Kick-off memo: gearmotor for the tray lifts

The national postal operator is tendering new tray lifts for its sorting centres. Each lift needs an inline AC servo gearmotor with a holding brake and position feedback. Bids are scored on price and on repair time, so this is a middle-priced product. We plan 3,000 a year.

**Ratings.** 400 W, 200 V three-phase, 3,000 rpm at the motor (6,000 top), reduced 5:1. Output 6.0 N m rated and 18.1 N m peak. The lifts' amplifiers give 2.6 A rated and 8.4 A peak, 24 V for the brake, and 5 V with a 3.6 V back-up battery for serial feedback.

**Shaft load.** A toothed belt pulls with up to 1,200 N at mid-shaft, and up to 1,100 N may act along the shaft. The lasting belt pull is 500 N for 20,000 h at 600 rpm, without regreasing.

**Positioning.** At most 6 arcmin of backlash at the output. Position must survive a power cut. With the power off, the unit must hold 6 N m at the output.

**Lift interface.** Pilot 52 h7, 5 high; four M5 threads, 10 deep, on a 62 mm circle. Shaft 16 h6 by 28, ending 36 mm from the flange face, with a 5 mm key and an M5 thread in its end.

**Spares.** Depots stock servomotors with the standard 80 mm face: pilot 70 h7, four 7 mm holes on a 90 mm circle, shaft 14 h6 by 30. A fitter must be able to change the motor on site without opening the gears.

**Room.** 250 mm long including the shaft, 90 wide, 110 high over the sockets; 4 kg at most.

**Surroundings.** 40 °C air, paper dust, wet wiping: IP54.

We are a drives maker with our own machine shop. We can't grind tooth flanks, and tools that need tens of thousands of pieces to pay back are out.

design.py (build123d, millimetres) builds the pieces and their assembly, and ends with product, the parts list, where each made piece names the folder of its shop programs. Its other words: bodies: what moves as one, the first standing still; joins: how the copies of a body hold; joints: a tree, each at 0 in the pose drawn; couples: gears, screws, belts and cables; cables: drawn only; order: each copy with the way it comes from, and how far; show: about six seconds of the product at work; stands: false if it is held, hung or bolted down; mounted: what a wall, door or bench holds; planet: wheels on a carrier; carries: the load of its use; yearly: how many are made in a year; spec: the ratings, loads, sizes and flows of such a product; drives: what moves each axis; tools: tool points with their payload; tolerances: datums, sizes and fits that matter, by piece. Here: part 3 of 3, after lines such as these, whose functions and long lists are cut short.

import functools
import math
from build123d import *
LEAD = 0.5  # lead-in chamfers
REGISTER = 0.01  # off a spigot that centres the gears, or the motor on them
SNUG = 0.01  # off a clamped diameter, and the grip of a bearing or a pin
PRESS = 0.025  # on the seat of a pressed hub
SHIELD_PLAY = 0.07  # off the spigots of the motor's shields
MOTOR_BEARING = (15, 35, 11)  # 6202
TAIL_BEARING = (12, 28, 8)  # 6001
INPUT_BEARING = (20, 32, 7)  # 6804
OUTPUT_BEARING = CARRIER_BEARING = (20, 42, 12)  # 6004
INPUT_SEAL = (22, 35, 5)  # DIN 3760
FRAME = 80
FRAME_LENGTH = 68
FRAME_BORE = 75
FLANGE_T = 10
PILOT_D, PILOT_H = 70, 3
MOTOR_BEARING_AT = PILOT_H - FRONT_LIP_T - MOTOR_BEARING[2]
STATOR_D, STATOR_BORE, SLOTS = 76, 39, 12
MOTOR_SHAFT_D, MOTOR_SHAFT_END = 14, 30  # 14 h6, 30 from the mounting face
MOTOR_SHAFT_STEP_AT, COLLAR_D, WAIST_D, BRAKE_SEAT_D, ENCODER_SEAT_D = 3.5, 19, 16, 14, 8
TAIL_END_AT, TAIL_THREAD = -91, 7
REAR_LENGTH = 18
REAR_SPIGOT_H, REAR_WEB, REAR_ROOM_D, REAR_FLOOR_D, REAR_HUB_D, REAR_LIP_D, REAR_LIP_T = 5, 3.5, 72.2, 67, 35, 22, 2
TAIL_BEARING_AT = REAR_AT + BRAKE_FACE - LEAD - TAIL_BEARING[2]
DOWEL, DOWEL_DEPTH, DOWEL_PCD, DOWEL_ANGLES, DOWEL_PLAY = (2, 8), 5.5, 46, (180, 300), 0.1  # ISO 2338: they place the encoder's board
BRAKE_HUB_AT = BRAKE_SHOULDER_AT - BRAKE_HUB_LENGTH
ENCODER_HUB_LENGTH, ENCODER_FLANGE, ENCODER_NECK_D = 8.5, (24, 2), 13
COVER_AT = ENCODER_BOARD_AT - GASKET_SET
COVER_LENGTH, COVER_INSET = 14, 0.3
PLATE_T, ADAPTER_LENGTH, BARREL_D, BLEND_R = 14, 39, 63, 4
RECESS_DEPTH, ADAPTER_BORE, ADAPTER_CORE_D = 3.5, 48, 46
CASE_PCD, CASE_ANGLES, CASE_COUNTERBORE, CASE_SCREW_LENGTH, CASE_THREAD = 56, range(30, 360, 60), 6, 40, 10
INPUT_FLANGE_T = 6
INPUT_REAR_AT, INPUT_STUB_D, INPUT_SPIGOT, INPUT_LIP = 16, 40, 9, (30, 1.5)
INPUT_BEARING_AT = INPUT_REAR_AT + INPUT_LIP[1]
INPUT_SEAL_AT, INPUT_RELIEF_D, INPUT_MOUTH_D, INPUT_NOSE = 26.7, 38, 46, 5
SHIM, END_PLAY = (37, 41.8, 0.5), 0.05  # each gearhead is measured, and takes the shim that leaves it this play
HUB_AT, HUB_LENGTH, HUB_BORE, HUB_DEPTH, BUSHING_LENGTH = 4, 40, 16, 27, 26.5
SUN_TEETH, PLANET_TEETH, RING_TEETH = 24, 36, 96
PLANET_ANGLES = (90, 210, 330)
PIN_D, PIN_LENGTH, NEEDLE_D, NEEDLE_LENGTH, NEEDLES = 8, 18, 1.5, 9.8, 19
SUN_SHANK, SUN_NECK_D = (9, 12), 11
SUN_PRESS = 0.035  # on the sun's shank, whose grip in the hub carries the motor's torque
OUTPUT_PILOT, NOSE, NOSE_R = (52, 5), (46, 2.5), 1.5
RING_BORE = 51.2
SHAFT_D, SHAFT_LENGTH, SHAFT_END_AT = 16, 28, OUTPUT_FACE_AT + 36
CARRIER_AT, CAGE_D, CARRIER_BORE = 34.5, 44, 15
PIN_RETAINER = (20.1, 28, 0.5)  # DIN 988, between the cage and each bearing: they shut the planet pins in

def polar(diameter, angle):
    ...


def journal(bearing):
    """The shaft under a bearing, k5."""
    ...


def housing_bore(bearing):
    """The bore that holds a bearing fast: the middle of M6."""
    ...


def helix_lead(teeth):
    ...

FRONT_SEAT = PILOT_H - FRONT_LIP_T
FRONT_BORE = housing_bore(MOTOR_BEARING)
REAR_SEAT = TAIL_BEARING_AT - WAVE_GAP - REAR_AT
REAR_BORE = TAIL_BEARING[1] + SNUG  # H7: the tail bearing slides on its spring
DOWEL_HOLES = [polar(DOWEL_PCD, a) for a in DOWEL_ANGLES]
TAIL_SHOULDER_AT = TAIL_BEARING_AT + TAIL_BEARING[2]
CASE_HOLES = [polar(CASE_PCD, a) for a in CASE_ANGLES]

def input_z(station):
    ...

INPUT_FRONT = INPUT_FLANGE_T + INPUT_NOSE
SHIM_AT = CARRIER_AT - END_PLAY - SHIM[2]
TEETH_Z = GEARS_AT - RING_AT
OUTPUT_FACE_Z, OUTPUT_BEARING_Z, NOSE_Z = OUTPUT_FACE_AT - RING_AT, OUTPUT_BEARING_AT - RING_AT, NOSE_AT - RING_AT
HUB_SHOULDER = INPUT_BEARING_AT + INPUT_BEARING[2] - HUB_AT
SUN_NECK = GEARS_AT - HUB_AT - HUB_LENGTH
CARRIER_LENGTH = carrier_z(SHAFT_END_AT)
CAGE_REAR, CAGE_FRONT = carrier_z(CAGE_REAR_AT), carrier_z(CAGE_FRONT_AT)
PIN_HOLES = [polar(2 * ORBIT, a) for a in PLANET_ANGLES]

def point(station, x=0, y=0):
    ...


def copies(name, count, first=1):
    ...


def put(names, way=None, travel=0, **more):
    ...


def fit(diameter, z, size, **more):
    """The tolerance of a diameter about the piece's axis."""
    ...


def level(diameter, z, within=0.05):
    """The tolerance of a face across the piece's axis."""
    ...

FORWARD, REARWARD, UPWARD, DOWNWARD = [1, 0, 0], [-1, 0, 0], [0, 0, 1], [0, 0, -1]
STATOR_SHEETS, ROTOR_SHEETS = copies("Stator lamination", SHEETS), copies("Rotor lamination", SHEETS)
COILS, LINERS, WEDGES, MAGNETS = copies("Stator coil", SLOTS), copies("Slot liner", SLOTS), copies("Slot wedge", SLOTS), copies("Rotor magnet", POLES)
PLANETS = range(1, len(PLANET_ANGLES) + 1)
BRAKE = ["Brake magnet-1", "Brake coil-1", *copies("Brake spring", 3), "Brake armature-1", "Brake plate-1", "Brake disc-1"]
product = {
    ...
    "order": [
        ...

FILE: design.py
        {"group": "carrier set", "steps": [
            put("Output carrier-1"),
            *[step for k in PLANETS for step in (put(f"@planet set {k}", [0, *polar(2, PLANET_ANGLES[k - 1])], 25), put(f"Planet pin-{k}", REARWARD, 34))],
            put("Pin retainer-1", FORWARD, 50), put("Pin retainer-2", REARWARD, 15), put(["Carrier bearing inner-1", "Carrier bearing outer-1"], REARWARD, 15)]},
        put("@carrier set", REARWARD, 70, lead=helix_lead(RING_TEETH), at=point(0)),  # a sleeve through the seal's bore backs the bearing's inner ring
        put("Output seal-1", FORWARD, 36),  # over a tapered sleeve that covers keyway and step
        put("Output key-1", UPWARD, 10),
        {"group": "sun set", "steps": [put("Input hub-1"), put("Sun gear-1", FORWARD, 15)]},
        # The input seal follows the hub, back first up its ramp. The shim is chosen from two measurements:
        # how far the carrier's bearing stands out of the ring housing, and how deep its seat lies in the input housing.
        {"group": "input set", "steps": [
            put("Input housing-1"), put(["Input bearing inner-1", "Input bearing outer-1"], FORWARD, 35), put("Input bore circlip-1", FORWARD, 30),
            put("@sun set", FORWARD, 48), put("Input hub circlip-1", REARWARD, 15), put("Input seal-1", FORWARD, 36),
            put("Bearing shim-1", FORWARD, 30), put("Case O-ring-1", FORWARD, 18)]},
        # The gear room takes its one fill of grease before it is closed; the carrier's bearing enters its seat with about 600 N.
        put("@input set", REARWARD, 30, lead=-helix_lead(SUN_TEETH), at=point(0)),
        # The clamp screw stays slack until the motor's screws are tight, and is then drawn up through the access hole
        put("Adapter bushing-1", REARWARD, 30), put("Clamp ring-1", REARWARD, 13), put("Clamp pin-1", [0, -1, 0], 12), put("Clamp screw-1", UPWARD, 28),
        # The adapter's joint to the input housing takes a film of flange sealant, and so do the seats of the case screws' heads.
        put("Adapter-1", REARWARD, 40), put(copies("Case screw", len(CASE_HOLES)), REARWARD, 58),
        # The three phase leads are soldered to the connection board and trimmed before it goes on.
        {"group": "stator", "steps": [
            put(STATOR_SHEETS[0]), *[put(sheet, FORWARD, 5) for sheet in STATOR_SHEETS[1:]], put("Insulator-1", REARWARD, 5), put("Insulator-2", FORWARD, 5),
            put(LINERS, FORWARD, 35), put(COILS, in_place="wound"), put(WEDGES, FORWARD, 35), put("Connection board-1", REARWARD, 6)]},
        # The rotor's sheets are baked into a stack first, and pressed on as one
        {"group": "rotor set", "steps": [
            put("Rotor shaft-1"), put("Balance ring-2", REARWARD, 78), *[put(sheet, REARWARD, 75) for sheet in ROTOR_SHEETS], put(MAGNETS, REARWARD, 75),
            put("Balance ring-1", REARWARD, 50), put("Magnet band-1", in_place="wound"), put("Brake key-1", UPWARD, 8), put("Brake hub-1", REARWARD, 38)]},
        {"group": "front set", "steps": [put("Front shield-1"), put(["Motor bearing inner-1", "Motor bearing outer-1"], REARWARD, 16), put("Motor bore circlip-1", REARWARD, 6)]},
        {"group": "rear set", "steps": [
            put("Rear shield-1"), put(copies("Board dowel", 2), REARWARD, 8), put("Earth lug-1", FORWARD, 5), put("Earth lock washer-1", FORWARD, 5), put("Earth screw-1", FORWARD, 8),
            put("Wave spring-1", FORWARD, 14), put(["Tail bearing inner-1", "Tail bearing outer-1"], FORWARD, 14), put(BRAKE, FORWARD, 10), put(copies("Brake screw", 3), REARWARD, 28)]},
        {"group": "board set", "steps": [put("Encoder board-1"), put("Encoder sensor-1", FORWARD, 4), put("Encoder header-1", REARWARD, 6)]},
        {"group": "frame set", "steps": [
            put("Motor frame-1"), put("@stator", FORWARD, 45),
            # The crimped ends of the phase and earth leads click into the socket at the frame's open rear; it is then lifted into its slot on a bead of sealant.
            put("Power socket-1", path=[[0, 0, -2.5], [-32, 0, 0]])]},
        # The motor is built on its shaft, which the nest holds, so that no press loads a bearing's balls.
        {"group": "motor", "steps": [
            # The rotor stands on the step at its tail, and a sleeve through the shield's lip drives the front bearing's inner ring.
            put("@rotor set"), put("@front set", FORWARD, 45), put("Motor shaft circlip-1", FORWARD, 32),
            # Both ends of the frame take a film of flange sealant before they meet their shields; guide posts keep the stator off the magnets.
            put("@frame set", REARWARD, 85), put(copies("Front shield screw", 4), FORWARD, 20),
            # From here the shaft's drive end stands on the anvil, with the flange clear of the nest: it backs the tail bearing and the encoder's hub.
            put("Brake plug-1", REARWARD, 24), put("@rear set", REARWARD, 40),  # a sleeve through the shield's lip drives the tail bearing's inner ring
            put(copies("Rear shield screw", 4), REARWARD, 28), put("Encoder socket-1", UPWARD, 10), put("Encoder hub-1", REARWARD, 14), put("Encoder screw-1", REARWARD, 14),
            # With the shaft turning under a microscope, the disc's track is centred within 0.003 before its glue is cured: 1 arcmin at the motor.
            put("Encoder disc-1", REARWARD, 8), put("@board set", REARWARD, 8), put(copies("Board screw", 3), REARWARD, 10),
            put("Encoder plug-1", UPWARD, 6), put("Cover gasket-1", REARWARD, 10), put("Encoder cover-1", REARWARD, 12), put(copies("Cover screw", 4), REARWARD, 22),
            put("Hot-surface sign-1", UPWARD, 10)]},
        put("Pilot O-ring-1", REARWARD, 5),
        put("@motor", REARWARD, 34),
        put(copies("Motor screw", 4), REARWARD, 125),
        put("Access plug-1", UPWARD, 10),
    ],
    "tolerances": {
        "Ring housing": {"general": "ISO 2768-mK", "datums": [[CASE_PCD / 2, 0, 0], [RING_BORE / 2, 0, TEETH_Z / 2]], "features": [
            fit(RING_BORE, TEETH_Z / 2, "JS6"), fit(OUTPUT_PILOT[0], OUTPUT_FACE_Z + 2, "h7", position=0.03),
            fit(housing_bore(OUTPUT_BEARING), OUTPUT_BEARING_Z + 5, "JS6", position=0.02, ra=0.8), level(SHIM[0], OUTPUT_BEARING_Z + OUTPUT_BEARING[2])]},
        "Input housing": {"general": "ISO 2768-mK", "datums": [[CASE_PCD / 2, 0, INPUT_FLANGE_T], [(RING_BORE - REGISTER) / 2, 0, INPUT_FRONT - 1]], "features": [
            fit(RING_BORE - REGISTER, INPUT_FRONT - 1, "js6"), fit(ADAPTER_BORE - REGISTER, -INPUT_SPIGOT / 2, "js6", position=0.02), level(INPUT_RELIEF_D + 2, input_z(SHIM_AT)),
            *[fit(housing_bore(held), input_z(station + held[2] / 2), "JS6", position=0.02, ra=0.8) for held, station in ((CARRIER_BEARING, CARRIER_AT), (INPUT_BEARING, INPUT_BEARING_AT))]]},
        "Adapter": {"general": "ISO 2768-mK", "datums": [[FRAME / 2 - 2, 0, 0], [PILOT_D / 2, 0, RECESS_DEPTH / 2]], "features": [
            fit(PILOT_D, RECESS_DEPTH / 2, "H6"), fit(ADAPTER_BORE, ADAPTER_LENGTH - INPUT_SPIGOT / 2, "H6", position=0.025), level(CASE_PCD, ADAPTER_LENGTH, 0.03)]},
        "Input hub": {"general": "ISO 2768-mK", "datums": [[INPUT_SEAL[0] / 2 - LEAD, 0, HUB_SHOULDER], [journal(INPUT_BEARING) / 2, 0, HUB_SHOULDER - 3]], "features": [
            fit(SUN_SHANK[0], HUB_LENGTH - SUN_SHANK[1] / 2, "H6", position=0.01, ra=0.8), fit(HUB_BORE, HUB_DEPTH - 5, "H6", position=0.01),
            fit(journal(INPUT_BEARING), HUB_SHOULDER - 3, "js5")]},
        "Sun gear": {"general": "ISO 2768-mK", "features": [fit(SUN_SHANK[0] + SUN_PRESS, -SUN_NECK - SUN_SHANK[1] / 2, "h5")]},
        "Output carrier": {"general": "ISO 2768-mK", "datums": [[PIN_RETAINER[1] / 2 - 2, 0, CAGE_FRONT], [journal(OUTPUT_BEARING) / 2, 0, CAGE_FRONT + 5]], "features": [
            fit(SHAFT_D, CARRIER_LENGTH - 10, "h6", position=0.02, ra=0.8), level(PIN_RETAINER[1] - 4, CAGE_REAR),
            fit(journal(CARRIER_BEARING), CAGE_REAR - 5, "js5"), fit(journal(OUTPUT_BEARING), CAGE_FRONT + 5, "js5"),
            *[{"at": [x, y, z], "d": PIN_D, "size": [-0.01, 0], "position": 0.01} for x, y in PIN_HOLES for z in (CAGE_REAR + 2, CAGE_FRONT - 2)]]},
        # The levels of the next four pieces set the gaps of the encoder and of the wave washer.
        "Motor frame": {"general": "ISO 2768-mK", "datums": [[FRAME / 2 - 1, 0, FRAME_LENGTH], [STATOR_D / 2, 0, FRAME_LENGTH - 5]], "features": [
            fit(STATOR_D, FRAME_LENGTH - 5, [-0.02, 0]), fit(FRAME_BORE, 5, "H7", position=0.03), level(FRAME - 2, 0)]},
        "Front shield": {"datums": [[FRAME / 2 - 2, 0, 0], [(PILOT_D - REGISTER) / 2, 0, 1]], "features": [
            fit(PILOT_D - REGISTER, 1, "h6"), fit(FRONT_BORE, MOTOR_BEARING_AT + MOTOR_BEARING[2] / 2, "JS6", position=0.02, ra=0.8),
            level(FRAME - 2, -FLANGE_T), level(MOTOR_BEARING[1] - 3, FRONT_SEAT)]},
        "Rear shield": {"datums": [[FRAME / 2 - 1.5, 0, 0], [(FRAME_BORE - SHIELD_PLAY) / 2, 0, REAR_SPIGOT_H / 2]], "features": [
            fit(FRAME_BORE - SHIELD_PLAY, REAR_SPIGOT_H / 2, "js7"), fit(REAR_BORE, REAR_SEAT + 5, "JS7", position=0.02, ra=0.8), level(FRAME - 4, -REAR_LENGTH),
            *[{"at": [x, y, 2 - REAR_LENGTH], "d": DOWEL[0], "size": [-0.006, 0], "position": 0.03} for x, y in DOWEL_HOLES]]},
        "Rotor shaft": {"general": "ISO 2768-mK", "datums": [[COLLAR_D / 2 - 1, 0, MOTOR_BEARING_AT], [journal(MOTOR_BEARING) / 2, 0, MOTOR_BEARING_AT + 5]], "features": [
            fit(MOTOR_SHAFT_D - SNUG, MOTOR_SHAFT_END / 2, [0, 0.008], position=0.01, ra=0.8), fit(ENCODER_SEAT_D + PRESS, TAIL_END_AT + 3, "h5", position=0.01),
            *[fit(journal(held), station + held[2] / 2, "js5") for held, station in ((MOTOR_BEARING, MOTOR_BEARING_AT), (TAIL_BEARING, TAIL_BEARING_AT))],
            fit(BRAKE_SEAT_D + PRESS, (TAIL_SHOULDER_AT + BRAKE_HUB_AT) / 2, [0, 0.008]),  # tight in the brake hub's bore, 14 H7
            level(ENCODER_SEAT_D - 3, TAIL_END_AT)]},
        "Encoder hub": {"general": "ISO 2768-mK", "features": [fit(ENCODER_SEAT_D, ENCODER_HUB_LENGTH - 3, "H6")]},
    },
    "show": [{"move": {"output": 90}, "seconds": 1}, {"move": {"output": 180}, "seconds": 1}, {"move": {"output": 900}, "seconds": 2.5, "steady": True}, {"move": {"output": 720}, "seconds": 1.5}],
    "carries": [{"on": ["Output carrier-1"], "newtons": 1200}],
    "stands": False,
    "mounted": ["Ring housing-1"],
    "spec": {
        "grams": 3400,  # estimate: motor 1400, brake and its room 500, gearhead 1500
        "size": [SHAFT_END_AT - COVER_AT + COVER_LENGTH, FRAME, None],
        "volts": 200, "watts": 400, "rpm": 6000,
        "mates": [["Ring housing-1", "PCD 62"]],
        "loads": [{"on": "Output carrier-1", "newtons": 1100, "way": REARWARD, "at": point(SHAFT_END_AT)}, {"joint": "output", "newton_metres": 18.1}],
    },
}
